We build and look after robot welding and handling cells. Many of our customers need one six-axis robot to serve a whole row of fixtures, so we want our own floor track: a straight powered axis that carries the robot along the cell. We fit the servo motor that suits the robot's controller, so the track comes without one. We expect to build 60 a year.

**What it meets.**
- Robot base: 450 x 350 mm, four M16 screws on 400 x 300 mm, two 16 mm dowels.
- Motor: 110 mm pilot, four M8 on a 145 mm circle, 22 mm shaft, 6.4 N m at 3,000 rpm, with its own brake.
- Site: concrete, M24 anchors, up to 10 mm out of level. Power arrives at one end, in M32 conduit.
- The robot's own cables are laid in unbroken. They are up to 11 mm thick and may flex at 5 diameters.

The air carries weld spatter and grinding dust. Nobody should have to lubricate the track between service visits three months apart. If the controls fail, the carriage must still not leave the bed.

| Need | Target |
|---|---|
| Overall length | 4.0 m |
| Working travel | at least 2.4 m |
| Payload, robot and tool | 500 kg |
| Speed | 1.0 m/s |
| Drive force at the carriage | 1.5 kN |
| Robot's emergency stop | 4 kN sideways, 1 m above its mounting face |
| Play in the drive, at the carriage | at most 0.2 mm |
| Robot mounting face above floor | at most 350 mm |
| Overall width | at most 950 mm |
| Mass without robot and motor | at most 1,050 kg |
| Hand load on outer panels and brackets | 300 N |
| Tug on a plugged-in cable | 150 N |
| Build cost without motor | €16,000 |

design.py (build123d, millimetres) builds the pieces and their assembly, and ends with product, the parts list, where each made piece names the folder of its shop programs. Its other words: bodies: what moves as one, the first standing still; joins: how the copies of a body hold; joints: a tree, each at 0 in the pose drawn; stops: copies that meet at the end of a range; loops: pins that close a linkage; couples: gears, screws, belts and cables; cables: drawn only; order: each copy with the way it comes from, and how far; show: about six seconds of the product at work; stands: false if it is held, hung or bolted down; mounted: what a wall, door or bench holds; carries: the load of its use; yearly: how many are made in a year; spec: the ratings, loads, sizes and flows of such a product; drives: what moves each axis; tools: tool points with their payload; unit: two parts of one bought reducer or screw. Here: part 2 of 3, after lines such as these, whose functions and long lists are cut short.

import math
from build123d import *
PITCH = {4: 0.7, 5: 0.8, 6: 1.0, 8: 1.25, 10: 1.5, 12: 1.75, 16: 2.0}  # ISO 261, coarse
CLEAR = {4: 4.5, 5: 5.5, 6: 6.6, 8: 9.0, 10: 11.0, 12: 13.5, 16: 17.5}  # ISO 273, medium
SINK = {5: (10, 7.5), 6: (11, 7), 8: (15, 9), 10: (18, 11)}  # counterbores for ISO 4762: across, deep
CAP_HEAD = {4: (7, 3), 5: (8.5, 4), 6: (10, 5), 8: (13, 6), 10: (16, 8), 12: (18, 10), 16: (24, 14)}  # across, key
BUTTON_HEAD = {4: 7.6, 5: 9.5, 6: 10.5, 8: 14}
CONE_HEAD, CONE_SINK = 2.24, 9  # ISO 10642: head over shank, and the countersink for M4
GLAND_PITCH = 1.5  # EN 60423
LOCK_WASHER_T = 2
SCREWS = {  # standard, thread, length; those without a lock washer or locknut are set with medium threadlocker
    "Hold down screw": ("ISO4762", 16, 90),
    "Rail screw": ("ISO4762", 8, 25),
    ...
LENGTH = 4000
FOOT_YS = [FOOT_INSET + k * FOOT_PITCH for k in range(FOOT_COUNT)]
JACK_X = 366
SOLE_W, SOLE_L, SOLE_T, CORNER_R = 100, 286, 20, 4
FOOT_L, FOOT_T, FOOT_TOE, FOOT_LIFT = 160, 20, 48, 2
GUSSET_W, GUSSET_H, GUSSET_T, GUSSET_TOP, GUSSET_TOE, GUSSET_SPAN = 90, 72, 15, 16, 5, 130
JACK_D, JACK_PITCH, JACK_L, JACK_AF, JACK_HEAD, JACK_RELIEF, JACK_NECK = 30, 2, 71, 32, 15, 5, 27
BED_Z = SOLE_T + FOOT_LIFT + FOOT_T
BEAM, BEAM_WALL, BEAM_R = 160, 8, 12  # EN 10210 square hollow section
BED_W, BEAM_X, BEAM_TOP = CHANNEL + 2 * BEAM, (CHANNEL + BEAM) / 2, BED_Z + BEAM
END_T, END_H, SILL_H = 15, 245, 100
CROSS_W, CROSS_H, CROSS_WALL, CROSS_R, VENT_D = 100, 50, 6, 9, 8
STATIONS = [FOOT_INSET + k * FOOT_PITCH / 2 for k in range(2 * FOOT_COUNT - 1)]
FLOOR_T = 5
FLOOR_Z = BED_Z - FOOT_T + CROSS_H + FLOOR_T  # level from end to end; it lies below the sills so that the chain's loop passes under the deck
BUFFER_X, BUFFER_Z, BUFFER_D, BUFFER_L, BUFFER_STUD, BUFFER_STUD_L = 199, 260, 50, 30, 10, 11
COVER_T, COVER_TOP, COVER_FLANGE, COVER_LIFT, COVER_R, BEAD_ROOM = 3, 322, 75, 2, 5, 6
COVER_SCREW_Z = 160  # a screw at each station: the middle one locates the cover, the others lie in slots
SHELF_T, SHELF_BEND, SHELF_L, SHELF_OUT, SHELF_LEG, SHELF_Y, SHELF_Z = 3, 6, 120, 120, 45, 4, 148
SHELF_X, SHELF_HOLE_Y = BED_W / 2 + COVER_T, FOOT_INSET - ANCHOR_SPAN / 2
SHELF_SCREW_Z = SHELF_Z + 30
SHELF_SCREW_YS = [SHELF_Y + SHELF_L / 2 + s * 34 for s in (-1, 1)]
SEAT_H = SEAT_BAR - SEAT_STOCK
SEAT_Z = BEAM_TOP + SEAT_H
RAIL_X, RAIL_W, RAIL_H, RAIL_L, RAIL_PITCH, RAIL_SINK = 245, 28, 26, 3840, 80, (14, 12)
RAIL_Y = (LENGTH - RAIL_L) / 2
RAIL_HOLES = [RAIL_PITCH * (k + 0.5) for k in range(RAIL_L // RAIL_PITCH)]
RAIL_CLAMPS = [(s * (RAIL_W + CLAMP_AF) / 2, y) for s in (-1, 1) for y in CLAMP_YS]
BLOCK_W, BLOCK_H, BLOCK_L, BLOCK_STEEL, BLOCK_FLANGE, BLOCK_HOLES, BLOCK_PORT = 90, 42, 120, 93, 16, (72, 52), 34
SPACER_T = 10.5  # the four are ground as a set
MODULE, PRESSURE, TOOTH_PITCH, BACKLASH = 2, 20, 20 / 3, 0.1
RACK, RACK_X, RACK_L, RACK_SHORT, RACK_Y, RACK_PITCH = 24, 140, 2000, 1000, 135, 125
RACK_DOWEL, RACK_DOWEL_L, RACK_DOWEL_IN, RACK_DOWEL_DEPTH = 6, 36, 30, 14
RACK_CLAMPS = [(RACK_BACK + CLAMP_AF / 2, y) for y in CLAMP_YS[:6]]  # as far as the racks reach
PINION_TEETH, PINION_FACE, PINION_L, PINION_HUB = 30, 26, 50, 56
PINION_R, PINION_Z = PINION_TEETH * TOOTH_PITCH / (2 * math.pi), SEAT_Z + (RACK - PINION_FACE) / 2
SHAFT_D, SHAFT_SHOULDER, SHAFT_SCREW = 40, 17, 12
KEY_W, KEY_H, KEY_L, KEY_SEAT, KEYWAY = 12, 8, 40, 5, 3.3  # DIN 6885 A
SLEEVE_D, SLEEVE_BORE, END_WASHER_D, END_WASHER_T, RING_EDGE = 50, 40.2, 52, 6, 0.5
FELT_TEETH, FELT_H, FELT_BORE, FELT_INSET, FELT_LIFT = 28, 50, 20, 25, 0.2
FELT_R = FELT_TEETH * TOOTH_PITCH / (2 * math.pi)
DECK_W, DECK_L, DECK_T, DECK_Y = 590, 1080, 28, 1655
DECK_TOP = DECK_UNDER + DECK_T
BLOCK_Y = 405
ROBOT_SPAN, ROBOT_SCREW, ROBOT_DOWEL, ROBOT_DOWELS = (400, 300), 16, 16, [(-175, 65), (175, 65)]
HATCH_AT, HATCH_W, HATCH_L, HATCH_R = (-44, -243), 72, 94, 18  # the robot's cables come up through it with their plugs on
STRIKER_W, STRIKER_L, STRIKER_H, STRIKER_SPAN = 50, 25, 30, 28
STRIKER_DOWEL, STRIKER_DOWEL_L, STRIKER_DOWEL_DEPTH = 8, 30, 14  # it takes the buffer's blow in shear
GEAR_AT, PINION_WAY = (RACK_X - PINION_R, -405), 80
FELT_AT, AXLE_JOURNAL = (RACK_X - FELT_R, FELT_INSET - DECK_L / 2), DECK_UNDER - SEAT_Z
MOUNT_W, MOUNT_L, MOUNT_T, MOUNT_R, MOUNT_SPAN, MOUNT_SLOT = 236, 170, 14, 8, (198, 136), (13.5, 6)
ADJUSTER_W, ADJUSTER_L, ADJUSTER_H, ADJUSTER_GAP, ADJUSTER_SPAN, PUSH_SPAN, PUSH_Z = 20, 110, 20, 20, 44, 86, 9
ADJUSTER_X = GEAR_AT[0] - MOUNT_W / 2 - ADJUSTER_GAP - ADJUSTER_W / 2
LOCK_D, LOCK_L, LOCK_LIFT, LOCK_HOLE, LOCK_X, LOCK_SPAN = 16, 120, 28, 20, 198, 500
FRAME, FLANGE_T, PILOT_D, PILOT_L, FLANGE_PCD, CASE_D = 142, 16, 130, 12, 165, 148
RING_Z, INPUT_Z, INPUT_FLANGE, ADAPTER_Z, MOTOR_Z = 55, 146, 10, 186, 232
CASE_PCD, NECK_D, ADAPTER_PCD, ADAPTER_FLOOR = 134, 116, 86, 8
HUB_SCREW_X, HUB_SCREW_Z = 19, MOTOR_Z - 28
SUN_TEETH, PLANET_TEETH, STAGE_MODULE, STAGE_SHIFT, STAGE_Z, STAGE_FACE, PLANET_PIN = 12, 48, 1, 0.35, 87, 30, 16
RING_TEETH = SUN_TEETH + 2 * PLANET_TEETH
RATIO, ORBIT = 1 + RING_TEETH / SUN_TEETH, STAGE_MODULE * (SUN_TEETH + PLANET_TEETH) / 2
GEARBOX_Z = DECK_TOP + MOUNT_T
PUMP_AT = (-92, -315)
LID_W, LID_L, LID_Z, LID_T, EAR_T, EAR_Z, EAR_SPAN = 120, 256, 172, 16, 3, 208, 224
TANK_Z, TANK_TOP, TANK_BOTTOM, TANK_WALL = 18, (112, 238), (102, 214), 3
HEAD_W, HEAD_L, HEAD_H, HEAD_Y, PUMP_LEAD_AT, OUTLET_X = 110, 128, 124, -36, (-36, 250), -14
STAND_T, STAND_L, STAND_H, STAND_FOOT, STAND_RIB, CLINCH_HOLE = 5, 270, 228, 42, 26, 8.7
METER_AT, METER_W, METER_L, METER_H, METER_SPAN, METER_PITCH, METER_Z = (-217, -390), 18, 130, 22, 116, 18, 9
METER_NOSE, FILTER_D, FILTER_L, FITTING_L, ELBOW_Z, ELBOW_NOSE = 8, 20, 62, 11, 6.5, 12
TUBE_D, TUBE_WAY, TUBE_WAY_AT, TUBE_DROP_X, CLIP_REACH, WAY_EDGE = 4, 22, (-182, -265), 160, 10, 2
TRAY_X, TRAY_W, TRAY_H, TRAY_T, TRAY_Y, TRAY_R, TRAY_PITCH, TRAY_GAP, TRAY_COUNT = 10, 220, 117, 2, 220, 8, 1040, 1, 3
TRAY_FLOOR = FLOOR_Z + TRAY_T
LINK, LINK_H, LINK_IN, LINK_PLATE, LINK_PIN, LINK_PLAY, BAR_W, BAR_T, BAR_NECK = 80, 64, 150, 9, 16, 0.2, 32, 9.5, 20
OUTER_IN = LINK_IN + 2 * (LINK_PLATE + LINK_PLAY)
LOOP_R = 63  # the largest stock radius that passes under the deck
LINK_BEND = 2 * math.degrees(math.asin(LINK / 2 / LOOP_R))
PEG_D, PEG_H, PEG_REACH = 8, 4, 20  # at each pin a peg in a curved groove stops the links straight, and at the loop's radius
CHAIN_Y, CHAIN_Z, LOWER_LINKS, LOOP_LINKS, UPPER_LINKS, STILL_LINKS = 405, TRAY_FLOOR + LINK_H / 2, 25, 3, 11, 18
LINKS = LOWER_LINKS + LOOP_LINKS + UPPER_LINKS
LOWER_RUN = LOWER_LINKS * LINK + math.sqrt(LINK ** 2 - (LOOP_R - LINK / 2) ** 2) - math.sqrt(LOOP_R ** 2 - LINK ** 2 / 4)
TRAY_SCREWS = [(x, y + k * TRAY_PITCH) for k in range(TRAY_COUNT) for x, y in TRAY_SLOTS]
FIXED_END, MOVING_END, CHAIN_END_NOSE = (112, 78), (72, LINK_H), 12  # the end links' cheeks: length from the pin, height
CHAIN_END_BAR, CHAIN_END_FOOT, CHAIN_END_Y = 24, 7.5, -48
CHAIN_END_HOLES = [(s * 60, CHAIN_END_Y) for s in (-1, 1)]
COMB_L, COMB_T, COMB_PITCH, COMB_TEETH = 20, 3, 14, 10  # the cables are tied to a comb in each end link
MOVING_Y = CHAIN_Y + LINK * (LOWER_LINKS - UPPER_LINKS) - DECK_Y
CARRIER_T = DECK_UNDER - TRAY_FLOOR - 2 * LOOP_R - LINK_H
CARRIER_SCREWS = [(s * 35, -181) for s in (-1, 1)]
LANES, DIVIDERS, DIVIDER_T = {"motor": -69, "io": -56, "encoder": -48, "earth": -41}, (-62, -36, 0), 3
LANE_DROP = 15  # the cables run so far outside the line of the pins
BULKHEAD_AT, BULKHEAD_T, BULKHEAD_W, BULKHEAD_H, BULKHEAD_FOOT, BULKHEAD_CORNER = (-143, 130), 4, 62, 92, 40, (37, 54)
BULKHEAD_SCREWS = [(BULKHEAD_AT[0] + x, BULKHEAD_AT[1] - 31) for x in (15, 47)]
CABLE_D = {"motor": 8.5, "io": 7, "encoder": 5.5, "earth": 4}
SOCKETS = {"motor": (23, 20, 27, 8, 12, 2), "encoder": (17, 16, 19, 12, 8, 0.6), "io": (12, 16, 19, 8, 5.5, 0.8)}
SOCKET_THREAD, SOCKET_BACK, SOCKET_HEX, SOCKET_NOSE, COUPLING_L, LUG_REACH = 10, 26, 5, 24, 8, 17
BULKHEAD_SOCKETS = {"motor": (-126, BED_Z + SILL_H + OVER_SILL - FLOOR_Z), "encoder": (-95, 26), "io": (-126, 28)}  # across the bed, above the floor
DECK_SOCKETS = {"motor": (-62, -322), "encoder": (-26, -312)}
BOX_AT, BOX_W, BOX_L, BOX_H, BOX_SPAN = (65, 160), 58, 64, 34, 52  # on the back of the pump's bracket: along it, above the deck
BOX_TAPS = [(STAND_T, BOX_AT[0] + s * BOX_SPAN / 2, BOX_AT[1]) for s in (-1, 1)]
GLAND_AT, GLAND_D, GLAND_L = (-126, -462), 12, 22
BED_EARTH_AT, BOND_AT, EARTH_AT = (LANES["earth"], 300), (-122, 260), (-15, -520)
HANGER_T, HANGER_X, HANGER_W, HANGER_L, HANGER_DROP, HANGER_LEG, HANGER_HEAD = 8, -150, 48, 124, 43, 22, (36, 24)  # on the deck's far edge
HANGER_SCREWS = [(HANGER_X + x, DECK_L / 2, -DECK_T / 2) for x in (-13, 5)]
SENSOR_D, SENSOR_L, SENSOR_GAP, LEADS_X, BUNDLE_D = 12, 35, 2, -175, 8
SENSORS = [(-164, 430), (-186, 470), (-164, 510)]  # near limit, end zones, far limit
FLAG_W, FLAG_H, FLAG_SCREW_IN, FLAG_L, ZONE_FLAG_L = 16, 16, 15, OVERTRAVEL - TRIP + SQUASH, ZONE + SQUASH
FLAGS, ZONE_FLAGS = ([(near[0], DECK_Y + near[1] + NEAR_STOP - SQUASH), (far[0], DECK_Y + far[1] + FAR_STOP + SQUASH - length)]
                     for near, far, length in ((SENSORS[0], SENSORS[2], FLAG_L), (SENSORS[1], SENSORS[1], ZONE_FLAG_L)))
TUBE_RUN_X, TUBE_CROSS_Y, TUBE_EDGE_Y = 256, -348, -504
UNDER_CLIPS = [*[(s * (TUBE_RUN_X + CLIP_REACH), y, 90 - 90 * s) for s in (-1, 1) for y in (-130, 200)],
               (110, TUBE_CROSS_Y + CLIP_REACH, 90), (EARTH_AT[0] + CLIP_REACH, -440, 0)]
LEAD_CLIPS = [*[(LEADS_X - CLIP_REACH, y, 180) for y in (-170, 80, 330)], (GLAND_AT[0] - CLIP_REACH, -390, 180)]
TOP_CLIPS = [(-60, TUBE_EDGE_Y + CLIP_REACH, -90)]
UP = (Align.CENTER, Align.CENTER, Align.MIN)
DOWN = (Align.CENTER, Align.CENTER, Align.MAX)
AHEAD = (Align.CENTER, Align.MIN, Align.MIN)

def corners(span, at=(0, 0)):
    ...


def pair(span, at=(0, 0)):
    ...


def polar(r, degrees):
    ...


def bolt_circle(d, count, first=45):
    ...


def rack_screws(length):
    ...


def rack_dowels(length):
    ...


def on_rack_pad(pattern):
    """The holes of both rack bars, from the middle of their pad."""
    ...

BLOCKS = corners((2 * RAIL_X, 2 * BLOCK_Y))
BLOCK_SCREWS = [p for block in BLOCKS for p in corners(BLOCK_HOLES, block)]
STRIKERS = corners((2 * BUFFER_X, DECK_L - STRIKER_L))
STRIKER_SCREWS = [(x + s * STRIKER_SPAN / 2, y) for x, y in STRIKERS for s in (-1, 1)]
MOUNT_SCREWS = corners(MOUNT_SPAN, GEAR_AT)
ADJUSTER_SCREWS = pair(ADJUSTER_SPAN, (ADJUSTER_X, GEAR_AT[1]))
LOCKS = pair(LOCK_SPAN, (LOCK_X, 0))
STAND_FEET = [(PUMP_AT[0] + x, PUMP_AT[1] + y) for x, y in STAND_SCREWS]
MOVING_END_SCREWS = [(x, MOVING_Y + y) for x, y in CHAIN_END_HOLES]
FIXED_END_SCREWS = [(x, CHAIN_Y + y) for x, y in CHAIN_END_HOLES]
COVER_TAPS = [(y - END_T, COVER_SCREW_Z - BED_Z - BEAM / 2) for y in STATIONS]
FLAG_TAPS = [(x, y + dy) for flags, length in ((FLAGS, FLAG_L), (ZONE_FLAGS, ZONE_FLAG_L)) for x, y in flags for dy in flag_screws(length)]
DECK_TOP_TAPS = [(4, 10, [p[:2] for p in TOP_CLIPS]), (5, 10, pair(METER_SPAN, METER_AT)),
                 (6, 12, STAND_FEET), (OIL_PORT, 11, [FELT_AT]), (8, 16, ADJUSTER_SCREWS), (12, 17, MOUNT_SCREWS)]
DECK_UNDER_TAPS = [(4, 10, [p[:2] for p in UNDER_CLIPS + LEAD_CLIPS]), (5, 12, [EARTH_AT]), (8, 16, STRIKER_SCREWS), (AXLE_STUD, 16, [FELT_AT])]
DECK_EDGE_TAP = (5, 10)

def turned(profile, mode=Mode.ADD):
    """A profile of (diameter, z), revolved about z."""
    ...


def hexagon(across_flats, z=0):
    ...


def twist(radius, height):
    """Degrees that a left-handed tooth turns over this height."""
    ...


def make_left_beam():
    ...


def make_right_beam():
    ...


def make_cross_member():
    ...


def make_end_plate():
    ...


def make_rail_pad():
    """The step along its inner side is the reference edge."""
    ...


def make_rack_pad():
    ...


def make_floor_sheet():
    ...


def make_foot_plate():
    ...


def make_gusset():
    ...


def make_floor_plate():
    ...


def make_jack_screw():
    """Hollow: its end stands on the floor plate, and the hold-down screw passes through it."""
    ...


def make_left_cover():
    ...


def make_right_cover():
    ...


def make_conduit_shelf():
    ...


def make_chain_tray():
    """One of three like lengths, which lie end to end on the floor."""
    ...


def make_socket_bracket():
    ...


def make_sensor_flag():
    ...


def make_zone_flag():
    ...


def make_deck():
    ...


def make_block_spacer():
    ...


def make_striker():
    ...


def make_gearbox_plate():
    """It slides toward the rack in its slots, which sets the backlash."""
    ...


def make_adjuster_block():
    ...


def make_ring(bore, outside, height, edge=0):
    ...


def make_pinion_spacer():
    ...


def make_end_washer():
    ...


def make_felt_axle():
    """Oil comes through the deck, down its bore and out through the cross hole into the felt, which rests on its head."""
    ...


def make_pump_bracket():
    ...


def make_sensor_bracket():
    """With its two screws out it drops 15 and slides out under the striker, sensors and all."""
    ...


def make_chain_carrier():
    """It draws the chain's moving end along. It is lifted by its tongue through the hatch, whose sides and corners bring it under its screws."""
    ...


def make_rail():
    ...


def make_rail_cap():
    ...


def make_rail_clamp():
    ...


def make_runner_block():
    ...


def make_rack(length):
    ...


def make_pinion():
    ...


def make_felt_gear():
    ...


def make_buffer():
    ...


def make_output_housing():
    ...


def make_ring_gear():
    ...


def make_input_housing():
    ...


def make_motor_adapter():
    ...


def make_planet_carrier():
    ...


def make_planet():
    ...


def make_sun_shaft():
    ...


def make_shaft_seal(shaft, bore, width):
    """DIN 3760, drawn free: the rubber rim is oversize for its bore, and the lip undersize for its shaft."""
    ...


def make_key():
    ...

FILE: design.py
# ---- Bought: oiling
def make_pump_head():
    middle, top = -LID_W / 2, LID_Z + LID_T
    with BuildPart() as pump:
        with Locations((middle - 1, HEAD_Y, top)):
            Box(HEAD_W, HEAD_L, HEAD_H, align=UP)
        fillet(pump.edges().filter_by_position(Axis.Z, top + 1, top + HEAD_H), 4)
        with Locations((middle - 1 - HEAD_W / 2, HEAD_Y, top + HEAD_H / 2)):
            Box(2, HEAD_L - 16, HEAD_H - 16, mode=Mode.SUBTRACT)  # the timer's panel
        with BuildSketch(Plane.XY.offset(LID_Z)) as lid, Locations((middle, 0)):
            Rectangle(LID_W, LID_L)
            fillet(lid.vertices().group_by(Axis.X)[0], 6)
        extrude(amount=LID_T)
        with BuildSketch(Plane.YZ), Locations((0, LID_Z + 27)):
            RectangleRounded(LID_L, 52, 8)
        extrude(amount=-EAR_T)
        with Locations(Plane.YZ), Locations((-EAR_SPAN / 2, EAR_Z), (EAR_SPAN / 2, EAR_Z)):
            Hole(CLEAR[6] / 2, 2 * EAR_T)
        with Locations(Plane.XZ.offset(HEAD_L / 2 - HEAD_Y)), Locations(PUMP_LEAD_AT):
            Cylinder(11, 6, align=UP)  # cable gland
            Cylinder(9, 22, align=UP)
        with Locations(Plane.XZ.offset(LID_L / 2)), Locations((OUTLET_X, LID_Z + LID_T / 2)):
            Cylinder(5, 6, align=UP)  # oil outlet
        with Locations((-40, 70, top)):
            Cylinder(22, 16, align=UP)  # filler cap
        with Locations((middle, HEAD_Y, LID_Z)):
            Cylinder(8, 100, align=DOWN)  # shaft, gear pump and strainer
            with Locations((0, 0, -100)):
                Cylinder(26, 40, align=DOWN)
        with Locations((middle, 60, LID_Z)):
            Cylinder(4, 130, align=DOWN)  # float switch
            with Locations((0, 0, -90)):
                Cylinder(14, 24, align=DOWN)
    return pump.part


def make_pump_panel():
    with BuildPart() as panel:
        Box(HEAD_H - 16, HEAD_L - 16, 1, align=UP)
        with Locations((22, 0, 1)), GridLocations(0, 50, 1, 2):
            Box(22, 40, 0.6, align=UP)  # run and pause displays
        with Locations((-24, 0, 1)), GridLocations(0, 24, 1, 4):
            Cylinder(7, 1, align=UP)  # keys
    return panel.part


def make_pump_tank():
    with BuildPart() as tank:
        for wall, mode in ((0, Mode.ADD), (TANK_WALL, Mode.SUBTRACT)):
            for z, (w, length) in ((TANK_Z + wall, TANK_BOTTOM), (LID_Z, TANK_TOP)):
                with BuildSketch(Plane.XY.offset(z)), Locations((-LID_W / 2, 0)):
                    RectangleRounded(w - 2 * wall, length - 2 * wall, 14 - wall)
            loft(ruled=True, mode=mode)
    return tank.part


def make_distributor():
    with BuildPart() as bar:
        Box(METER_W, METER_L, METER_H, align=UP)
        with Locations(Plane.YZ.offset(METER_W / 2)), Locations((0, METER_Z)), GridLocations(METER_PITCH, 0, 5, 1):
            Cylinder(5, METER_NOSE, align=UP)
        with Locations((0, 0, METER_H)), Locations(*pair(METER_SPAN)):
            CounterBoreHole(CLEAR[5] / 2, 5, 5)
        with Locations(Plane.XZ.offset(METER_L / 2)), Locations((0, METER_H / 2 + 1)):
            Cylinder(5, 8, align=UP)  # M10 x 1 inlet
    return bar.part


def make_oil_filter():
    with BuildPart() as cup:
        extrude(hexagon(17), 10)
        turned([(0, 10), (FILTER_D - 4, 10), (FILTER_D, 12), (FILTER_D, FILTER_L - 4), (FILTER_D - 6, FILTER_L), (0, FILTER_L)])
        with Locations(Plane.YZ), Locations((0, FILTER_L / 2)):
            Cylinder(4, FILTER_D / 2 + 5, align=UP)
        Hole(10 / 2, 10)
    return cup.part


def make_oil_fitting(elbow=False):
    with BuildPart() as fitting:
        Cylinder(6 / 2, 6, align=DOWN)
        extrude(hexagon(10), 4)
        Cylinder(4.5, FITTING_L, align=UP)
        if elbow:
            with Locations(Plane.YZ), Locations((0, ELBOW_Z)):
                Cylinder(4, ELBOW_NOSE, align=UP)
                Cylinder(1.25, ELBOW_NOSE, align=UP, mode=Mode.SUBTRACT)
        Hole(1.25, 8 if elbow else FITTING_L)
    return fitting.part


def make_clip(d):
    with BuildPart() as clip:
        with BuildSketch(Plane.XZ):
            with Locations((-5, 0)):
                Rectangle(CLIP_REACH + 5, 1, align=Align.MIN)
            with Locations((CLIP_REACH, d / 2 + 1)):
                RectangleRounded(d + 2, d + 2, d / 2)
                Circle(d / 2 + 0.1, mode=Mode.SUBTRACT)
        extrude(amount=5, both=True)
        Hole(CLEAR[4] / 2)
    return clip.part


# ---- Bought: drag chain
def on_both_cheeks(sketch, inside, depth, mode=Mode.ADD):
    """Extrudes a sketch of (y, z) outward from two faces that stand so far apart."""
    for side in (-1, 1):
        extrude(Plane.YZ.offset(side * inside / 2) * sketch, depth, dir=(side, 0, 0), mode=mode)


def link_frame(inside):
    with BuildSketch(mode=Mode.PRIVATE) as cheek, Locations((LINK / 2, 0)):
        SlotCenterToCenter(LINK, LINK_H)
    on_both_cheeks(cheek.sketch, inside, LINK_PLATE)
    for wide, length in ((BAR_NECK, inside), (BAR_W, LINK_IN - 2)):
        with BuildSketch(Plane.YZ, mode=Mode.PRIVATE) as bars, Locations(*pair(LINK_H - BAR_T, (LINK / 2, 0))):
            SlotOverall(wide, BAR_T)
        extrude(bars.sketch, length / 2, both=True)


def link_eye(y, groove_from):
    with BuildSketch(mode=Mode.PRIVATE) as groove:
        with BuildLine(mode=Mode.PRIVATE):
            way = CenterArc((y, 0), PEG_REACH, groove_from, LINK_BEND)
        SlotArc(way, PEG_D + LINK_PLAY)
    on_both_cheeks(groove.sketch, OUTER_IN, PEG_H, Mode.SUBTRACT)
    with Locations(Plane.YZ), Locations((y, 0)):
        Hole((LINK_PIN + LINK_PLAY) / 2)


def make_inner_link():
    with BuildPart() as link:
        link_frame(LINK_IN)
        for d, reach, high in ((LINK_PIN, 0, LINK_PLATE), (PEG_D, PEG_REACH, PEG_H)):
            with BuildSketch(mode=Mode.PRIVATE) as studs, Locations((-reach, 0), (LINK + reach, 0)):
                Circle(d / 2)
            on_both_cheeks(studs.sketch, LINK_IN + 2 * LINK_PLATE, high)
        with Locations(*[(x, LINK / 2) for x in DIVIDERS]):
            Box(DIVIDER_T, BAR_NECK, LINK_H - BAR_T)
    return link.part


def make_outer_link():
    with BuildPart() as link:
        link_frame(OUTER_IN)
        link_eye(0, -LINK_BEND)
        link_eye(LINK, 180)
    return link.part


def make_chain_end(length, high):
    """An outer link with one eye, chamfered noses, and a single crossbar by which it is screwed down."""
    low, top, nose = -LINK_H / 2, high - LINK_H / 2, CHAIN_END_NOSE
    with BuildPart() as end:
        with BuildSketch(mode=Mode.PRIVATE) as cheek:
            Polygon((-length, low + nose), (nose - length, low), (0, low), (0, -low), (-2 * nose, top), (nose - length, top), (-length, top - nose), align=None)
            Circle(LINK_H / 2)
        on_both_cheeks(cheek.sketch, OUTER_IN, LINK_PLATE)
        with Locations((0, CHAIN_END_Y, low)):
            Box(OUTER_IN, CHAIN_END_BAR, CHAIN_END_FOOT, align=UP)
            with Locations((0, CHAIN_END_BAR / 2, CHAIN_END_FOOT - COMB_T)), GridLocations(COMB_PITCH, 0, COMB_TEETH, 1):
                Box(6, COMB_L, COMB_T, align=AHEAD)
                with Locations((0, COMB_L - 4)):
                    Box(10, 4, COMB_T, align=AHEAD)
        link_eye(0, 180)
        with Locations((0, 0, low + CHAIN_END_FOOT)), Locations(*CHAIN_END_HOLES):
            CounterSinkHole(CLEAR[5] / 2, CONE_HEAD * 5 / 2, counter_sink_angle=90)
    return end.part


# ---- Bought: electrics
def make_junction_box():
    with BuildPart() as box:
        with BuildSketch():
            RectangleRounded(BOX_W, BOX_L, 5)
        extrude(amount=BOX_H)
        with Locations((0, 0, BOX_H)), Locations(*pair(BOX_SPAN)):
            CounterBoreHole(CLEAR[4] / 2, 4, 4)
    return box.part


def make_socket(name, outlet=False):
    """The cable's cores end inside its sealed back shell, whose gland grips sheath and screen. An inlet has pins; an outlet, sleeves sunk in its insulator."""
    shell, thread, flats, poles, circle, contact = SOCKETS[name]
    cup, floor = shell - 3, SOCKET_NOSE - COUPLING_L - 1
    with BuildPart() as socket:
        turned([(CABLE_D[name], -SOCKET_THREAD), (CABLE_D[name], -SOCKET_BACK), (thread - 6, -SOCKET_BACK), (thread - 3, 3 - SOCKET_BACK), (thread - 3, -SOCKET_THREAD),
                (thread, -SOCKET_THREAD), (thread, 0), (shell, 0), (shell, SOCKET_NOSE), (cup, SOCKET_NOSE), (cup, floor), (0, floor), (0, -SOCKET_THREAD)])
        extrude(hexagon(flats), SOCKET_HEX)
        with Locations((0, 0, floor)):
            if outlet:
                Cylinder(cup / 2 - 1.5, COUPLING_L, align=UP)
            with PolarLocations(circle / 2, poles):
                Cylinder(contact / 2, COUPLING_L, align=UP, mode=Mode.SUBTRACT if outlet else Mode.ADD)
            with Locations((0, cup / 2)):
                Box(2, 1.6, COUPLING_L, align=UP)  # key
    return socket.part


def make_socket_cap(name):
    shell = SOCKETS[name][0]
    with BuildPart() as cap:
        turned([(shell, -COUPLING_L), (shell + 4, -COUPLING_L), (shell + 4, 2), (shell + 2, 3), (0, 3), (0, 0), (shell, 0)])
    return cap.part


def make_sensor():
    with BuildPart() as sensor:
        Cylinder(SENSOR_D / 2, SENSOR_L, align=UP)
        chamfer(sensor.edges().filter_by(GeomType.CIRCLE), 0.6)
    return sensor.part


def make_gland():
    with BuildPart() as gland:
        turned([(0, -8), (GLAND_D, -8), (GLAND_D, 5.5), (16.7, 5.5), (16.7, 16), (GLAND_D, GLAND_L), (0, GLAND_L)])
        extrude(hexagon(15), 3.5)
        Hole(2.6)
    return gland.part


def make_earth_lug():
    with BuildPart() as lug:
        Cylinder(5, 1, align=UP)
        Box(5, 9, 1, align=AHEAD)
        with Locations((0, LUG_REACH - 9)):
            Box(5, 9, 5, align=AHEAD)
        Hole(5.3 / 2)
    return lug.part


# ---- Bought: fasteners
def shank(d, length):
    return [(0, -length), (d - 1.2, -length), (d, 0.6 - length)]


def make_cap_screw(d, length):
    head, key = CAP_HEAD[d]
    with BuildPart() as screw:
        turned(shank(d, length) + [(d, 0), (head, 0), (head, 0.9 * d), (head - 0.18 * d, d), (0, d)])
        extrude(hexagon(key, d), -0.55 * d, mode=Mode.SUBTRACT)
    return screw.part


def make_button_screw(d, length):
    head = BUTTON_HEAD[d]
    with BuildPart() as screw:
        with BuildSketch(Plane.XZ):
            with BuildLine():
                rim = Polyline((0.38 * d, 0.55 * d), (0, 0.55 * d), (0, 0), (head / 2, 0), (head / 2, 0.08 * d))
                RadiusArc(rim @ 1, rim @ 0, -d)
            make_face()
        revolve(axis=Axis.Z)
        turned(shank(d, length) + [(d, 0), (0, 0)])
        extrude(hexagon(0.6 * d, 0.55 * d), -0.4 * d, mode=Mode.SUBTRACT)
    return screw.part


def make_sunk_screw(d, length):
    with BuildPart() as screw:
        turned(shank(d, length) + [(d, (1 - CONE_HEAD) * d / 2), (CONE_HEAD * d, 0), (0, 0)])
        extrude(hexagon(0.6 * d), -0.45 * d, mode=Mode.SUBTRACT)
    return screw.part


def make_screw(name):
    standard, d, length = SCREWS[name]
    return {"ISO4762": make_cap_screw, "ISO7380": make_button_screw, "ISO10642": make_sunk_screw}[standard](d, length)


def hexagon_body(across_flats, height):
    wide, edge = 1.2 * across_flats, 0.07 * across_flats
    extrude(hexagon(across_flats), height)
    turned([(0, 0), (across_flats - 0.2, 0), (wide, edge), (wide, height - edge), (across_flats - 0.2, height), (0, height)], Mode.INTERSECT)


def make_hex_bolt(d, length, across_flats, height):
    with BuildPart() as bolt:
        hexagon_body(across_flats, height)
        turned(shank(d, length) + [(d, 0), (0, 0)])
    return bolt.part


def make_nut(d, across_flats, height):
    with BuildPart() as nut:
        hexagon_body(across_flats, height)
        Hole(d / 2)
    return nut.part


def make_clinch_nut():
    with BuildPart() as nut:
        turned([(6, -0.9), (CLINCH_HOLE, -0.9), (CLINCH_HOLE, 0), (11, 0), (11, 4), (6, 4)])
    return nut.part


def make_pin(d, length, draw_thread=0):
    with BuildPart() as pin:
        Cylinder(d / 2, length, align=UP)
        chamfer(pin.edges().filter_by(GeomType.CIRCLE), d / 10)
        if draw_thread:
            with Locations((0, 0, length)):
                Hole(draw_thread / 2, 1.5 * draw_thread)
    return pin.part


# ---- Places
FLIP, TO_RIGHT, TO_LEFT, TO_NEAR, TO_FAR = Rot(0, 180, 0), Rot(0, 90, 0), Rot(0, -90, 0), Rot(90, 0, 0), Rot(-90, 0, 0)
DECK = Pos(0, DECK_Y, DECK_TOP)
GEARBOX = DECK * Pos(*GEAR_AT, MOUNT_T)
PUMP = DECK * Pos(*PUMP_AT)


def both_sides(places):
    """Places on the right side, then the same ones turned end for end on to the left."""
    return places + [Location((0, LENGTH, 0), (0, 0, 180)) * place for place in places]


def above(points, z=0):
    return [DECK * Pos(x, y, z) for x, y in points]


def below(points, drop=0):
    return [DECK * Pos(x, y, -DECK_T - drop) * FLIP for x, y in points]


def mesh_angle(at, radius, z):
    """How far a gear whose underside is at z is turned to lie in the rack's teeth."""
    past_gap = (DECK_Y + at[1] - RACK_Y) % TOOTH_PITCH
    return -math.degrees(past_gap / radius) - twist(radius, SEAT_Z + RACK / 2 - z)


def on_loop(way, lower_run):
    """The point so far along the line of the chain's pins: out along the tray, round the loop, and back under the deck."""
    turn = min(max((way - lower_run) / LOOP_R, 0), math.pi)
    level_run = min(way, lower_run, 2 * lower_run + math.pi * LOOP_R - way)
    return Vector(0, CHAIN_Y + level_run + LOOP_R * math.sin(turn), CHAIN_Z + LOOP_R * (1 - math.cos(turn)))


def chain_pose(rolled=0):
    """The pins, and each link's slope in degrees, when the loop has rolled on by so many links."""
    lower_run, way, pins = LOWER_RUN + rolled * LINK, 0, [Vector(0, CHAIN_Y, CHAIN_Z)]
    for _ in range(LINKS):
        while (short := LINK - (on_loop(way, lower_run) - pins[-1]).length) > 1e-9:
            way += short
        pins.append(on_loop(way, lower_run))
    return pins, [math.degrees(math.atan2(b.Z - a.Z, b.Y - a.Y)) for a, b in zip(pins, pins[1:])]


PINS, SLOPES = chain_pose()
LINK_PLACES = [Pos(pin) * Rot(slope, 0, 0) for pin, slope in zip(PINS, SLOPES)]
OUTPUT_TURN = mesh_angle(GEAR_AT, PINION_R, PINION_Z)
OUTPUT = GEARBOX * Rot(0, 0, OUTPUT_TURN)
SUN = GEARBOX * Rot(0, 0, RATIO * OUTPUT_TURN)
PINION = OUTPUT * Pos(0, 0, PINION_Z - GEARBOX_Z)
PLANET_PINS = [OUTPUT * Rot(0, 0, 120 * k) * Pos(ORBIT, 0, STAGE_Z) for k in range(3)]
FELT = Pos(FELT_AT[0], DECK_Y + FELT_AT[1], SEAT_Z)
FEET = both_sides([Pos(JACK_X, y, 0) for y in FOOT_YS])
ELBOW = DECK * Pos(*FELT_AT) * Rot(0, 0, 180)
RAIL_PADS, RACK_PAD = both_sides([Pos(RAIL_X, LENGTH / 2, BEAM_TOP)]), Pos(RACK_X, LENGTH / 2, BEAM_TOP)
RAILS = both_sides([Pos(RAIL_X, RAIL_Y, SEAT_Z)])
COVERS = both_sides([Pos(BED_W / 2, LENGTH / 2, 0)])
TUBE_CLIPS, CABLE_CLIPS = ([DECK * Pos(x, y, -DECK_T) * Rot(0, 0, a) * FLIP for x, y, a in clips] for clips in (UNDER_CLIPS, LEAD_CLIPS))
TUBE_CLIPS += [DECK * Pos(x, y) * Rot(0, 0, a) for x, y, a in TOP_CLIPS]
BED_SOCKETS = {name: Pos(x, BULKHEAD_AT[1], FLOOR_Z + z) * TO_NEAR for name, (x, z) in BULKHEAD_SOCKETS.items()}
OUTLETS = {name: DECK * Pos(*at) for name, at in DECK_SOCKETS.items()}
SENSOR_Z = BEAM_TOP + FLAG_H + SENSOR_GAP

AT = {
    "Right beam": [Pos(BEAM_X, END_T, BED_Z + BEAM / 2)],
    "Left beam": [Pos(-BEAM_X, END_T, BED_Z + BEAM / 2)],
    "Cross member": [Pos(0, y, FLOOR_Z - FLOOR_T - CROSS_H / 2) for y in FOOT_YS],
    "End plate": both_sides([Pos(0, END_T, BED_Z) * TO_NEAR]),
    "Floor sheet": [Pos(0, END_T, FLOOR_Z - FLOOR_T)],
    "Rail pad": RAIL_PADS,
    "Rack pad": [RACK_PAD],
    "Foot plate": [foot * Pos(0, 0, BED_Z - FOOT_T) for foot in FEET],
    "Gusset": [foot * Pos(BED_W / 2 - JACK_X, s * GUSSET_SPAN / 2, BED_Z) * TO_NEAR for foot in FEET for s in (-1, 1)],
    "Floor plate": FEET,
    "Jack screw": [foot * Pos(0, 0, SOLE_T) for foot in FEET],
    "Jack nut": [foot * Pos(0, 0, BED_Z) for foot in FEET],
    "Hold down screw": [foot * Pos(0, 0, SOLE_T + JACK_L) for foot in FEET],
    "Rail": RAILS,
    "Rail screw": [rail * Pos(0, y, RAIL_H - RAIL_SINK[1]) for rail in RAILS for y in RAIL_HOLES],
    "Rail cap": [rail * Pos(0, y, RAIL_H) for rail in RAILS for y in RAIL_HOLES],
    "Rail clamp": [pad * Pos(x, y, SEAT_H) for pad in RAIL_PADS for x, y in RAIL_CLAMPS] + [RACK_PAD * Pos(x, y, SEAT_H) for x, y in RACK_CLAMPS],
    "Rack": [Pos(RACK_X, RACK_Y, SEAT_Z)],
    "Short rack": [Pos(RACK_X, RACK_Y + RACK_L, SEAT_Z)],
    "Rack screw": [RACK_PAD * Pos(x, y, SEAT_H + RACK - SINK[6][1]) for x, y in on_rack_pad(rack_screws)],
    "Rack dowel": [RACK_PAD * Pos(x, y, SEAT_H + RACK - RACK_DOWEL_L) for x, y in on_rack_pad(rack_dowels)],
    "Buffer": both_sides([Pos(s * BUFFER_X, END_T, BUFFER_Z) * TO_FAR for s in (-1, 1)]),
    "Right cover": COVERS[:1],
    "Left cover": COVERS[1:],
    "Cover screw": both_sides([Pos(BED_W / 2 + COVER_T, y, COVER_SCREW_Z) * TO_RIGHT for y in STATIONS]),
    "Conduit shelf": [Pos(SHELF_X, SHELF_Y, SHELF_Z)],
    "Shelf screw": [Pos(SHELF_X + SHELF_T, y, SHELF_SCREW_Z) * TO_RIGHT for y in SHELF_SCREW_YS],
    "Chain tray": [Pos(TRAY_X, TRAY_Y + k * TRAY_PITCH, FLOOR_Z) for k in range(TRAY_COUNT)],
    "Tray screw": [Pos(x, y, TRAY_FLOOR) for x, y in TRAY_SCREWS],
    "Socket bracket": [Pos(*BULKHEAD_AT, FLOOR_Z)],
    "Socket bracket screw": [Pos(x, y, FLOOR_Z + BULKHEAD_T) for x, y in BULKHEAD_SCREWS],
    "Sensor flag": [Pos(x, y, BEAM_TOP) for x, y in FLAGS],
    "Zone flag": [Pos(x, y, BEAM_TOP) for x, y in ZONE_FLAGS],
    "Flag screw": [Pos(x, y, BEAM_TOP + FLAG_H) for x, y in FLAG_TAPS],
    "Fixed chain end": [Pos(PINS[0])],
    "Inner link": LINK_PLACES[::2],
    "Outer link": LINK_PLACES[1::2],
    "Moving chain end": [Pos(PINS[-1]) * FLIP],
    "Fixed end screw": [Pos(x, y, TRAY_FLOOR + CHAIN_END_FOOT) for x, y in FIXED_END_SCREWS],
    "Chain carrier": [DECK],
    "Moving end screw": below(MOVING_END_SCREWS, CARRIER_T + CHAIN_END_FOOT),
    "Carrier screw": above(CARRIER_SCREWS, -SINK[5][1]),
    "Runner block": above(BLOCKS, SEAT_Z - DECK_TOP),
    "Block spacer": above(BLOCKS, -DECK_T - SPACER_T),
    "Deck": [DECK],
    "Block screw": above(BLOCK_SCREWS, -SINK[10][1]),
    "Striker dowel": below(STRIKERS, -STRIKER_DOWEL_DEPTH),
    "Striker": below(STRIKERS),
    "Striker screw": below(STRIKER_SCREWS, STRIKER_H - SINK[8][1]),
    "Gearbox plate": above([GEAR_AT]),
    "Plate washer": above(MOUNT_SCREWS, MOUNT_T),
    "Plate screw": above(MOUNT_SCREWS, MOUNT_T + 2.5),
    "Adjuster block": above([(ADJUSTER_X, GEAR_AT[1])]),
    "Adjuster screw": above(ADJUSTER_SCREWS, ADJUSTER_H - SINK[8][1]),
    "Push screw": [place * TO_LEFT for place in above(pair(PUSH_SPAN, (GEAR_AT[0] - MOUNT_W / 2 - 50, GEAR_AT[1])), PUSH_Z)],
    "Push nut": [place * TO_LEFT for place in above(pair(PUSH_SPAN, (ADJUSTER_X - ADJUSTER_W / 2, GEAR_AT[1])), PUSH_Z)],
    "Lock screw": above(LOCKS, LOCK_LIFT),
    "Lock nut": above(LOCKS),
    "Output housing": [GEARBOX],
    "Ring gear": [GEARBOX],
    "Input housing": [GEARBOX],
    "Output bearing": [GEARBOX * Pos(0, 0, z) for z in (0, 49)],
    "Output seal": [GEARBOX * Pos(0, 0, 1 - PILOT_L)],
    "Input bearing": [GEARBOX * Pos(0, 0, INPUT_Z + 4)],
    "Input seal": [GEARBOX * Pos(0, 0, INPUT_Z - 8)],
    "Planet carrier": [OUTPUT],
    "Needle bearing": PLANET_PINS,
    "Planet": [pin * Rot(0, 0, (180 - OUTPUT_TURN * RING_TEETH) / PLANET_TEETH) for pin in PLANET_PINS],
    "Sun shaft": [SUN],
    "Hub screw": [SUN * Pos(HUB_SCREW_X, -8, HUB_SCREW_Z) * TO_NEAR],
    "Case screw": [GEARBOX * Pos(x, y, INPUT_Z + INPUT_FLANGE) for x, y in bolt_circle(CASE_PCD, 8, 22.5)],
    "Flange washer": [GEARBOX * Pos(x, y, FLANGE_T) for x, y in bolt_circle(FLANGE_PCD, 4)],
    "Flange screw": [GEARBOX * Pos(x, y, FLANGE_T + LOCK_WASHER_T) for x, y in bolt_circle(FLANGE_PCD, 4)],
    "Motor adapter": [GEARBOX * Pos(0, 0, ADAPTER_Z)],
    "Adapter screw": [GEARBOX * Pos(x, y, ADAPTER_Z + ADAPTER_FLOOR) for x, y in bolt_circle(ADAPTER_PCD, 4)],
    "Pinion spacer": [PINION * Pos(0, 0, PINION_L)],
    "Key": [PINION * Pos(SHAFT_D / 2 - KEY_SEAT, 0, PINION_L / 2)],
    "Pinion": [PINION],
    "End washer": [PINION * FLIP],
    "End lock washer": [PINION * FLIP * Pos(0, 0, END_WASHER_T)],
    "End screw": [PINION * FLIP * Pos(0, 0, END_WASHER_T + LOCK_WASHER_T)],
    "Felt axle": [FELT],
    "Felt gear": [FELT * Pos(0, 0, FELT_LIFT) * Rot(0, 0, mesh_angle(FELT_AT, FELT_R, SEAT_Z + FELT_LIFT))],
    "Pump bracket": [PUMP],
    "Clinch nut": [PUMP * Pos(x, y, EAR_Z) * TO_RIGHT for x, y in pair(EAR_SPAN, (STAND_T, 0))],
    "Bracket screw": above(STAND_FEET, STAND_T),
    "Pump head": [PUMP],
    "Pump panel": [PUMP * Pos(-(LID_W + HEAD_W) / 2, HEAD_Y, LID_Z + LID_T + HEAD_H / 2) * TO_LEFT],
    "Pump tank": [PUMP],
    "Pump screw": [PUMP * Pos(x, y, EAR_Z) * TO_LEFT for x, y in pair(EAR_SPAN, (-EAR_T, 0))],
    "Distributor": above([METER_AT]),
    "Distributor screw": above(pair(METER_SPAN, METER_AT), METER_H - 5),
    "Oil filter": [DECK * Pos(METER_AT[0], METER_AT[1] - METER_L / 2, METER_H / 2 + 1) * TO_NEAR],
    "Oil fitting": [Pos(x, DECK_Y + y - BLOCK_L / 2, SEAT_Z + BLOCK_PORT) * TO_NEAR for x, y in BLOCKS],
    "Oil elbow": [ELBOW],
    "Tube clip": TUBE_CLIPS,
    "Cable clip": CABLE_CLIPS,
    "Clip screw": [clip * Pos(0, 0, 1) for clip in CABLE_CLIPS + TUBE_CLIPS],
    "Sensor bracket": above([(HANGER_X, DECK_L / 2)]),
    "Sensor bracket screw": [DECK * Pos(x, y + HANGER_T, z) * TO_FAR for x, y, z in HANGER_SCREWS],
    "Sensor": above(SENSORS, SENSOR_Z - DECK_TOP),
    "Sensor nut": above(SENSORS, HANGER_T - HANGER_DROP - DECK_T) + below(SENSORS, HANGER_DROP),
    "Junction box": [PUMP * Pos(STAND_T, *BOX_AT) * TO_RIGHT],
    "Box screw": [PUMP * Pos(x + BOX_H - 4, y, z) * TO_RIGHT for x, y, z in BOX_TAPS],
    "Gland": below([GLAND_AT]),
    "Power socket": [BED_SOCKETS["motor"]],
    "Signal socket": [BED_SOCKETS["encoder"]],
    "IO socket": [BED_SOCKETS["io"]],
    "Power nut": [BED_SOCKETS["motor"] * FLIP * Pos(0, 0, BULKHEAD_T)],
    "Socket nut": [BED_SOCKETS[name] * FLIP * Pos(0, 0, BULKHEAD_T) for name in ("encoder", "io")],
    "Power outlet": [OUTLETS["motor"]],
    "Signal outlet": [OUTLETS["encoder"]],
    "Power cap": [OUTLETS["motor"] * Pos(0, 0, SOCKET_NOSE)],
    "Signal cap": [OUTLETS["encoder"] * Pos(0, 0, SOCKET_NOSE)],
    "Earth lug": [Pos(*BED_EARTH_AT, TRAY_FLOOR), *below([EARTH_AT])],
    "Earth screw": [Pos(*BED_EARTH_AT, TRAY_FLOOR + 1), *below([EARTH_AT], 1), Pos(*BOND_AT, FLOOR_Z)],
}


def placed(name, piece):
    return [place * piece for place in AT[name]]


if __name__ == "__main__":
    assembly = Compound(children=[
        *placed("Right beam", make_right_beam()),  # Right beam
        *placed("Left beam", make_left_beam()),  # Left beam
        *placed("Cross member", make_cross_member()),  # Cross member
        *placed("End plate", make_end_plate()),  # End plate
        *placed("Floor sheet", make_floor_sheet()),  # Floor sheet
        *placed("Rail pad", make_rail_pad()),  # Rail pad
        *placed("Rack pad", make_rack_pad()),  # Rack pad
        *placed("Foot plate", make_foot_plate()),  # Foot plate
        *placed("Gusset", make_gusset()),  # Gusset
        *placed("Floor plate", make_floor_plate()),  # Floor plate
        *placed("Jack screw", make_jack_screw()),  # Jack screw
        *placed("Jack nut", make_nut(JACK_D, 46, 15)),  # Jack nut
        *placed("Hold down screw", make_screw("Hold down screw")),  # Hold down screw
        *placed("Rail", make_rail()),  # Rail
        *placed("Rail screw", make_screw("Rail screw")),  # Rail screw
        *placed("Rail cap", make_rail_cap()),  # Rail cap
        *placed("Rail clamp", make_rail_clamp()),  # Rail clamp
        *placed("Short rack", make_rack(RACK_SHORT)),  # Short rack
        *placed("Rack", make_rack(RACK_L)),  # Rack
        *placed("Rack screw", make_screw("Rack screw")),  # Rack screw
        *placed("Rack dowel", make_pin(RACK_DOWEL, RACK_DOWEL_L, 4)),  # Rack dowel
        *placed("Buffer", make_buffer()),  # Buffer
        *placed("Right cover", make_right_cover()),  # Right cover
        *placed("Left cover", make_left_cover()),  # Left cover
        *placed("Cover screw", make_screw("Cover screw")),  # Cover screw
        *placed("Conduit shelf", make_conduit_shelf()),  # Conduit shelf
        *placed("Shelf screw", make_screw("Shelf screw")),  # Shelf screw
        *placed("Chain tray", make_chain_tray()),  # Chain tray
        *placed("Tray screw", make_screw("Tray screw")),  # Tray screw

        *placed("Socket bracket", make_socket_bracket()),  # Socket bracket
        *placed("Socket bracket screw", make_screw("Socket bracket screw")),  # Socket bracket screw
        *placed("Sensor flag", make_sensor_flag()),  # Sensor flag
        *placed("Zone flag", make_zone_flag()),  # Zone flag
        *placed("Flag screw", make_screw("Flag screw")),  # Flag screw
        *placed("Fixed chain end", make_chain_end(*FIXED_END)),  # Fixed chain end
        *placed("Inner link", make_inner_link()),  # Inner link
        *placed("Outer link", make_outer_link()),  # Outer link
        *placed("Moving chain end", make_chain_end(*MOVING_END)),  # Moving chain end
        *placed("Fixed end screw", make_screw("Fixed end screw")),  # Fixed end screw
        *placed("Chain carrier", make_chain_carrier()),  # Chain carrier
        *placed("Moving end screw", make_screw("Moving end screw")),  # Moving end screw
        *placed("Carrier screw", make_screw("Carrier screw")),  # Carrier screw
        *placed("Runner block", make_runner_block()),  # Runner block
        *placed("Block spacer", make_block_spacer()),  # Block spacer
        *placed("Deck", make_deck()),  # Deck
        *placed("Block screw", make_screw("Block screw")),  # Block screw
        *placed("Striker dowel", make_pin(STRIKER_DOWEL, STRIKER_DOWEL_L)),  # Striker dowel
        *placed("Striker", make_striker()),  # Striker
        *placed("Striker screw", make_screw("Striker screw")),  # Striker screw
        *placed("Gearbox plate", make_gearbox_plate()),  # Gearbox plate
        *placed("Plate washer", make_ring(13, 24, 2.5)),  # Plate washer
        *placed("Plate screw", make_screw("Plate screw")),  # Plate screw
        *placed("Adjuster block", make_adjuster_block()),  # Adjuster block
        *placed("Adjuster screw", make_screw("Adjuster screw")),  # Adjuster screw
        *placed("Push screw", make_hex_bolt(8, 50, 13, 5.3)),  # Push screw
        *placed("Push nut", make_nut(8, 13, 6.8)),  # Push nut
        *placed("Lock screw", make_hex_bolt(LOCK_D, LOCK_L, 24, 10)),  # Lock screw
        *placed("Lock nut", make_nut(LOCK_D, 24, 8)),  # Lock nut
        *placed("Output housing", make_output_housing()),  # Output housing
        *placed("Ring gear", make_ring_gear()),  # Ring gear
        *placed("Input housing", make_input_housing()),  # Input housing
        *placed("Output bearing", make_ring(50.06, 80, 20, 1)),  # Output bearing
        *placed("Output seal", make_shaft_seal(50, 80, 8)),  # Output seal
        *placed("Input bearing", make_ring(35, 62, 14, 1)),  # Input bearing
        *placed("Input seal", make_shaft_seal(35, 52, 7)),  # Input seal
        *placed("Planet carrier", make_planet_carrier()),  # Planet carrier
        *placed("Needle bearing", make_ring(PLANET_PIN, 22, STAGE_FACE)),  # Needle bearing
        *placed("Planet", make_planet()),  # Planet
        *placed("Sun shaft", make_sun_shaft()),  # Sun shaft
        *placed("Hub screw", make_screw("Hub screw")),  # Hub screw
        *placed("Case screw", make_screw("Case screw")),  # Case screw
        *placed("Flange washer", make_ring(10.7, 16.6, LOCK_WASHER_T)),  # Flange washer
        *placed("Flange screw", make_screw("Flange screw")),  # Flange screw
        *placed("Motor adapter", make_motor_adapter()),  # Motor adapter
        *placed("Adapter screw", make_screw("Adapter screw")),  # Adapter screw
        *placed("Pinion spacer", make_pinion_spacer()),  # Pinion spacer
        *placed("Key", make_key()),  # Key
        *placed("Pinion", make_pinion()),  # Pinion
        *placed("End washer", make_end_washer()),  # End washer
        *placed("End lock washer", make_ring(13, 19.5, LOCK_WASHER_T)),  # End lock washer
        *placed("End screw", make_screw("End screw")),  # End screw
        *placed("Felt axle", make_felt_axle()),  # Felt axle
        *placed("Felt gear", make_felt_gear()),  # Felt gear
        *placed("Pump bracket", make_pump_bracket()),  # Pump bracket
        *placed("Clinch nut", make_clinch_nut()),  # Clinch nut
        *placed("Bracket screw", make_screw("Bracket screw")),  # Bracket screw
        *placed("Pump head", make_pump_head()),  # Pump head
        *placed("Pump panel", make_pump_panel()),  # Pump panel
        *placed("Pump tank", make_pump_tank()),  # Pump tank
        *placed("Pump screw", make_screw("Pump screw")),  # Pump screw
        *placed("Distributor", make_distributor()),  # Distributor
        *placed("Distributor screw", make_screw("Distributor screw")),  # Distributor screw
        *placed("Oil filter", make_oil_filter()),  # Oil filter
        *placed("Oil fitting", make_oil_fitting()),  # Oil fitting
        *placed("Oil elbow", make_oil_fitting(elbow=True)),  # Oil elbow
        *placed("Tube clip", make_clip(TUBE_D)),  # Tube clip
        *placed("Cable clip", make_clip(BUNDLE_D)),  # Cable clip
        *placed("Clip screw", make_screw("Clip screw")),  # Clip screw
        *placed("Sensor bracket", make_sensor_bracket()),  # Sensor bracket
        *placed("Sensor bracket screw", make_screw("Sensor bracket screw")),  # Sensor bracket screw
        *placed("Sensor", make_sensor()),  # Sensor
        *placed("Sensor nut", make_nut(SENSOR_D, 18, 6)),  # Sensor nut
        *placed("Junction box", make_junction_box()),  # Junction box
        *placed("Box screw", make_screw("Box screw")),  # Box screw
        *placed("Gland", make_gland()),  # Gland
        *placed("Power socket", make_socket("motor")),  # Power socket
        *placed("Signal socket", make_socket("encoder")),  # Signal socket
        *placed("IO socket", make_socket("io")),  # IO socket
        *placed("Power nut", make_nut(SOCKETS["motor"][1], 24, 4)),  # Power nut
        *placed("Socket nut", make_nut(SOCKETS["io"][1], 19, 4)),  # Socket nut
        *placed("Power outlet", make_socket("motor", outlet=True)),  # Power outlet
        *placed("Signal outlet", make_socket("encoder", outlet=True)),  # Signal outlet
        *placed("Power cap", make_socket_cap("motor")),  # Power cap
        *placed("Signal cap", make_socket_cap("encoder")),  # Signal cap
        *placed("Earth lug", make_earth_lug()),  # Earth lug
        *placed("Earth screw", make_screw("Earth screw")),  # Earth screw
    ])


# ---- The product
STEEL, GREY, BLACK = "mild steel S235", "#d8d7da paint", "blackened steel"
GUIDE = "linear guide size 30, rail 3840 with two long flanged preloaded ball blocks"
REDUCER = "planetary gearbox, frame 142, 10:1, 450 N m, 3 arcmin"
OILER = "oil pump 24 V 30 W with timer, float switch and 3 l tank"
CHAIN = f"drag chain {LINK_H - 2 * BAR_T:g} x {LINK_IN}, R{LOOP_R}, {LINKS} links without camber, crossbars that snap open, end links with tie combs"
SCREW_FINISH = {"Flange screw": "zinc steel", "Cover screw": GREY}
X, Y, Z = (1, 0, 0), (0, 1, 0), (0, 0, 1)
LEFT, NEAR, UNDER = (-1, 0, 0), (0, -1, 0), (0, 0, -1)


def copies(*names):
    return [f"{name}-{k + 1}" for name in names for k in range(len(AT[name]))]


def shared(names, hosts, join):
    """Joins the copies to their hosts, in equal shares and in order."""
    return [[copy, hosts[k * len(hosts) // len(names)], join] for k, copy in enumerate(names)]


def threads(d, points, way, depth, male=False, pitch=None):
    return [{"male": male, "d": d, "pitch": pitch or PITCH[d], "from": tuple(Vector(p)), "to": tuple(Vector(p) + Vector(way) * depth)} for p in points]


def level(points, z):
    return [(x, y, z) for x, y in points]


def made(name, material=STEEL, finish=GREY, threads=()):
    return {name: {"folder": name.lower().replace(" ", "_"), "material": material, "finish": finish, **({"threads": threads} if threads else {})}}


def bought(what, material, finish, grams, threads=()):
    return {"bought": what, "material": material, "finish": finish, "grams": grams, **({"threads": threads} if threads else {})}


def socket(name, what, grams, capped=False):
    """An inlet's coupling thread is left to the cabinet's plug."""
    shell, thread = SOCKETS[name][:2]
    coupling = threads(shell, [(0, 0, SOCKET_NOSE)], UNDER, COUPLING_L + 2, True, 1) if capped else []
    return bought(f"keyed panel socket M{shell}, {what}, with sealed back shell and cable gland", "zinc", "nickel", grams,
                  threads(thread, [(0, 0, 0)], UNDER, SOCKET_THREAD, True, GLAND_PITCH) + coupling)


def socket_cap(name, grams):
    shell = SOCKETS[name][0]
    return bought(f"sealing screw cap M{shell} x 1", "zinc", "nickel", grams, threads(shell, [(0, 0, 0)], UNDER, COUPLING_L, pitch=1))


def socket_nut(name, grams):
    thread = SOCKETS[name][1]
    return bought(f"locknut M{thread} x {GLAND_PITCH}", "brass", "nickel", grams, threads(thread, [(0, 0, 0)], Z, 4, pitch=GLAND_PITCH))


def put(names, way=Z, travel=400, **more):
    return {"put": copies(names) if names in list(AT) else names, "from": way, "travel": travel, **more}


def group(name, steps, way=Z, travel=400):
    return [{"group": name, "steps": steps}, put(["@" + name], way, travel)]


def link_copy(k):
    return f"{'Outer' if k % 2 else 'Inner'} link-{k // 2 + 1}"


def link_body(k):
    return "bed" if k < STILL_LINKS else f"link {k}"


def hinge(name, on, moves, place, **more):
    return {"name": name, "type": "hinge", "on": on, "moves": moves, "at": tuple(place.position), "axis": Z, **more}


BEAMS = ["Right beam-1", "Left beam-1"]
GEARBOX_CASE = copies("Output housing", "Ring gear", "Input housing", "Output bearing", "Output seal", "Input bearing", "Input seal")
MOVING_LINKS = range(STILL_LINKS, LINKS)
RIDERS = {
    "carriage": copies("Deck", "Runner block", "Block spacer", "Block screw", "Striker dowel", "Striker", "Striker screw", "Gearbox plate", "Plate washer", "Plate screw",
                       "Adjuster block", "Adjuster screw", "Push screw", "Push nut", "Lock screw", "Lock nut", "Case screw", "Flange washer", "Flange screw", "Motor adapter", "Adapter screw",
                       "Felt axle", "Pump bracket", "Clinch nut", "Bracket screw", "Pump head", "Pump panel", "Pump tank",
                       "Pump screw", "Distributor", "Distributor screw", "Oil filter", "Oil fitting", "Oil elbow", "Tube clip", "Cable clip", "Clip screw",
                       "Sensor bracket", "Sensor bracket screw", "Sensor", "Sensor nut", "Junction box", "Box screw", "Gland",
                       "Chain carrier", "Carrier screw", "Moving chain end", "Moving end screw", "Power outlet", "Signal outlet", "Power cap", "Signal cap")
    + GEARBOX_CASE + ["Earth lug-2", "Earth screw-2"],
    "output": copies("Planet carrier", "Needle bearing", "Pinion spacer", "Key", "Pinion", "End washer", "End lock washer", "End screw"),
    "input": copies("Sun shaft", "Hub screw"),
    **{f"planet {k + 1}": [copy] for k, copy in enumerate(copies("Planet"))},
    "oiler": copies("Felt gear"),
}
BLOCKS_ASIDE = {block: (0, 2 * BLOCK_L, 0) for block in copies("Runner block")}


def rolled_pose(rolled):
    pins, slopes = chain_pose(rolled)
    bends = {f"chain {k}": round(slopes[k] - slopes[k - 1] - SLOPES[k] + SLOPES[k - 1], 4) for k in MOVING_LINKS}
    return {"motor hub": -RATIO * math.degrees((pins[-1].Y - PINS[-1].Y) / PINION_R), **bends}


def under_blocks(name, wanted):
    """The copies along the rails that the runner blocks cover, or those that they don't."""
    return [copy for copy, place in zip(copies(name), AT[name])
            if abs(abs(place.position.X) - RAIL_X) < BLOCK_W / 2 and (abs(abs(place.position.Y - DECK_Y) - BLOCK_Y) < RAIL_PITCH) == wanted]


def on_deck(*points):
    return [["carriage", (x, DECK_Y + y, DECK_TOP + z), way] for x, y, z, way in points]


def chain_cable(name, finish, start, *end):
    """From the bed over the fixed comb, along its lane through the chain, and under the moving comb to the carriage."""
    x, d = LANES[name], CABLE_D[name]
    tied, comb = CHAIN_END_FOOT + d / 2, (CHAIN_END_Y - CHAIN_END_BAR / 2, CHAIN_END_Y + CHAIN_END_BAR / 2 + COMB_L)
    middles = [(link_body(k), LINK_PLACES[k] * Pos(x, LINK / 2, -LANE_DROP)) for k in (0, STILL_LINKS - 1, *MOVING_LINKS)]
    return {"d": d, "finish": finish, "through": [
        *[["bed", point, way] for point, way in start], *[["bed", (x, CHAIN_Y + y, TRAY_FLOOR + tied), Y] for y in comb],
        *[[body, tuple(at.position), tuple(at.y_axis.direction)] for body, at in middles],
        *on_deck(*[(x, MOVING_Y + y, -DECK_T - CARRIER_T - tied, NEAR) for y in comb[::-1]], *end)]}


def from_socket(name, x, z, way):
    """Out of the socket's back shell, and in at the tray's mouth at x, so far above the floor."""
    backs = [(tuple((BED_SOCKETS[name] * Pos(0, 0, -back)).position), Y) for back in (SOCKET_THREAD, SOCKET_BACK)]
    return [*backs, ((x, TRAY_Y, FLOOR_Z + z), way)]


def up_to_socket(name):
    return [(*DECK_SOCKETS[name], -back, Z) for back in (SOCKET_BACK, SOCKET_THREAD)]


def up_to_box(y, z):
    """Through the hatch, and into the underside of the junction box."""
    x = PUMP_AT[0] + STAND_T + BOX_H / 2
    return (x, y, z, Z), (x, y, BOX_AT[1] - BOX_W / 2, Z)


def sensor_lead(k):
    """The three leads slide in their clips; 150 of each lies spare in the box, so that the bracket can be drawn out."""
    (x, y), (dx, dz), entry = SENSORS[k], polar(2, -30 - 120 * k), HATCH_AT[1] + (16, 8, 12)[k]
    run = -DECK_T - 1 - BUNDLE_D / 2 + dz
    return {"d": 3, "finish": "black rubber", "through": on_deck(
        (x, y, SENSOR_Z + SENSOR_L - DECK_TOP, Z), (x, y - 13, run, NEAR), (LEADS_X + dx, y - 60, run, NEAR), (LEADS_X + dx, entry + 45, run, NEAR),
        (LEADS_X + 45, entry, run, X), (-84, entry, -35, X), *up_to_box(entry, -21))}


def oil_tube(*points):
    return {"d": TUBE_D, "finish": "#d08a86 plastic", "through": on_deck(*points)}


def outlet(k):
    return (METER_AT[0] + METER_W / 2 + METER_NOSE, METER_AT[1] + (k - 2) * METER_PITCH, METER_Z, X)


def block_port(side, end):
    return (side * RAIL_X, end * BLOCK_Y - BLOCK_L / 2 - FITTING_L, SEAT_Z + BLOCK_PORT - DECK_TOP, Y)


def over_edge(side):
    """Round the deck's near edge and back beneath it to a near block."""
    x, edge, z = side * TUBE_DROP_X, -DECK_L / 2, block_port(side, -1)[2]
    return ((x, edge + 8, 6, NEAR), (x, edge - 7, -9, UNDER), (x, edge - 7, z + 16, UNDER), (x, edge + 9, z, Y), (x, edge + 24, z, Y),
            (x + side * 18, edge + 42, z, (side, 0, 0)), (side * (RAIL_X - 20), edge + 42, z, (side, 0, 0)), block_port(side, -1))


def to_far_block(side):
    return (side * TUBE_RUN_X, WAY_Y + 30, -DECK_T - 3, Y), (side * TUBE_RUN_X, 230, -DECK_T - 3, Y), block_port(side, 1)


WAY_X, WAY_Y = TUBE_WAY_AT
ELBOW_MOUTH = tuple((ELBOW * Pos(ELBOW_NOSE, 0, ELBOW_Z)).position - DECK.position)
DECK_THREADS = [
    *[thread for d, depth, places in DECK_TOP_TAPS for thread in threads(d, level(places, 0), UNDER, depth)],
    *[thread for d, depth, places in DECK_UNDER_TAPS for thread in threads(d, level(places, -DECK_T), Z, depth)],
    *threads(DECK_EDGE_TAP[0], HANGER_SCREWS, NEAR, DECK_EDGE_TAP[1]),
    *threads(ROBOT_SCREW, level(corners(ROBOT_SPAN), 0), UNDER, DECK_T),
    *threads(LOCK_D, level(LOCKS, 0), UNDER, DECK_T),
    *threads(GLAND_D, level([GLAND_AT], 0), UNDER, DECK_T, pitch=GLAND_PITCH),
    *[thread for name, at in DECK_SOCKETS.items() for thread in threads(SOCKETS[name][1], level([at], 0), UNDER, DECK_T, pitch=GLAND_PITCH)],
]

product = {
    "name": "Robot floor track, seventh axis, 4 m",
    "yearly": 60,
    "pieces": {
        **made("Right beam", threads=threads(8, [(BEAM / 2, y - END_T, SHELF_SCREW_Z - BED_Z - BEAM / 2) for y in SHELF_SCREW_YS], LEFT, BEAM_WALL)
               + threads(4, [(BEAM / 2, y, z) for y, z in COVER_TAPS], LEFT, BEAM_WALL)),
        **made("Left beam", threads=threads(4, [(x + BEAM_X, y - END_T, BEAM / 2) for x, y in FLAG_TAPS], UNDER, BEAM_WALL)
               + threads(4, [(-BEAM / 2, y, z) for y, z in COVER_TAPS], X, BEAM_WALL)),
        **made("Cross member"),
        **made("End plate"),
        **made("Floor sheet"),
        **made("Rail pad", finish="steel"),
        **made("Rack pad", finish="steel"),
        **made("Foot plate", threads=threads(JACK_D, [(0, 0, 0)], Z, FOOT_T, pitch=JACK_PITCH)),
        **made("Gusset"),
        **made("Floor plate"),
        **made("Jack screw", "steel C45", BLACK, threads(JACK_D, [(0, 0, 0)], Z, JACK_L - JACK_HEAD - JACK_RELIEF, True, JACK_PITCH)),
        **made("Right cover"),
        **made("Left cover"),
        **made("Conduit shelf", "structural steel S355"),
        **made("Chain tray"),
        **made("Socket bracket"),
        **made("Sensor flag", finish="zinc steel"),
        **made("Zone flag", finish="zinc steel"),
        **made("Chain carrier", finish="zinc steel"),
        **made("Block spacer", finish="steel"),
        **made("Deck", threads=DECK_THREADS),
        **made("Striker", "steel C45", BLACK),
        **made("Gearbox plate", finish="zinc steel"),
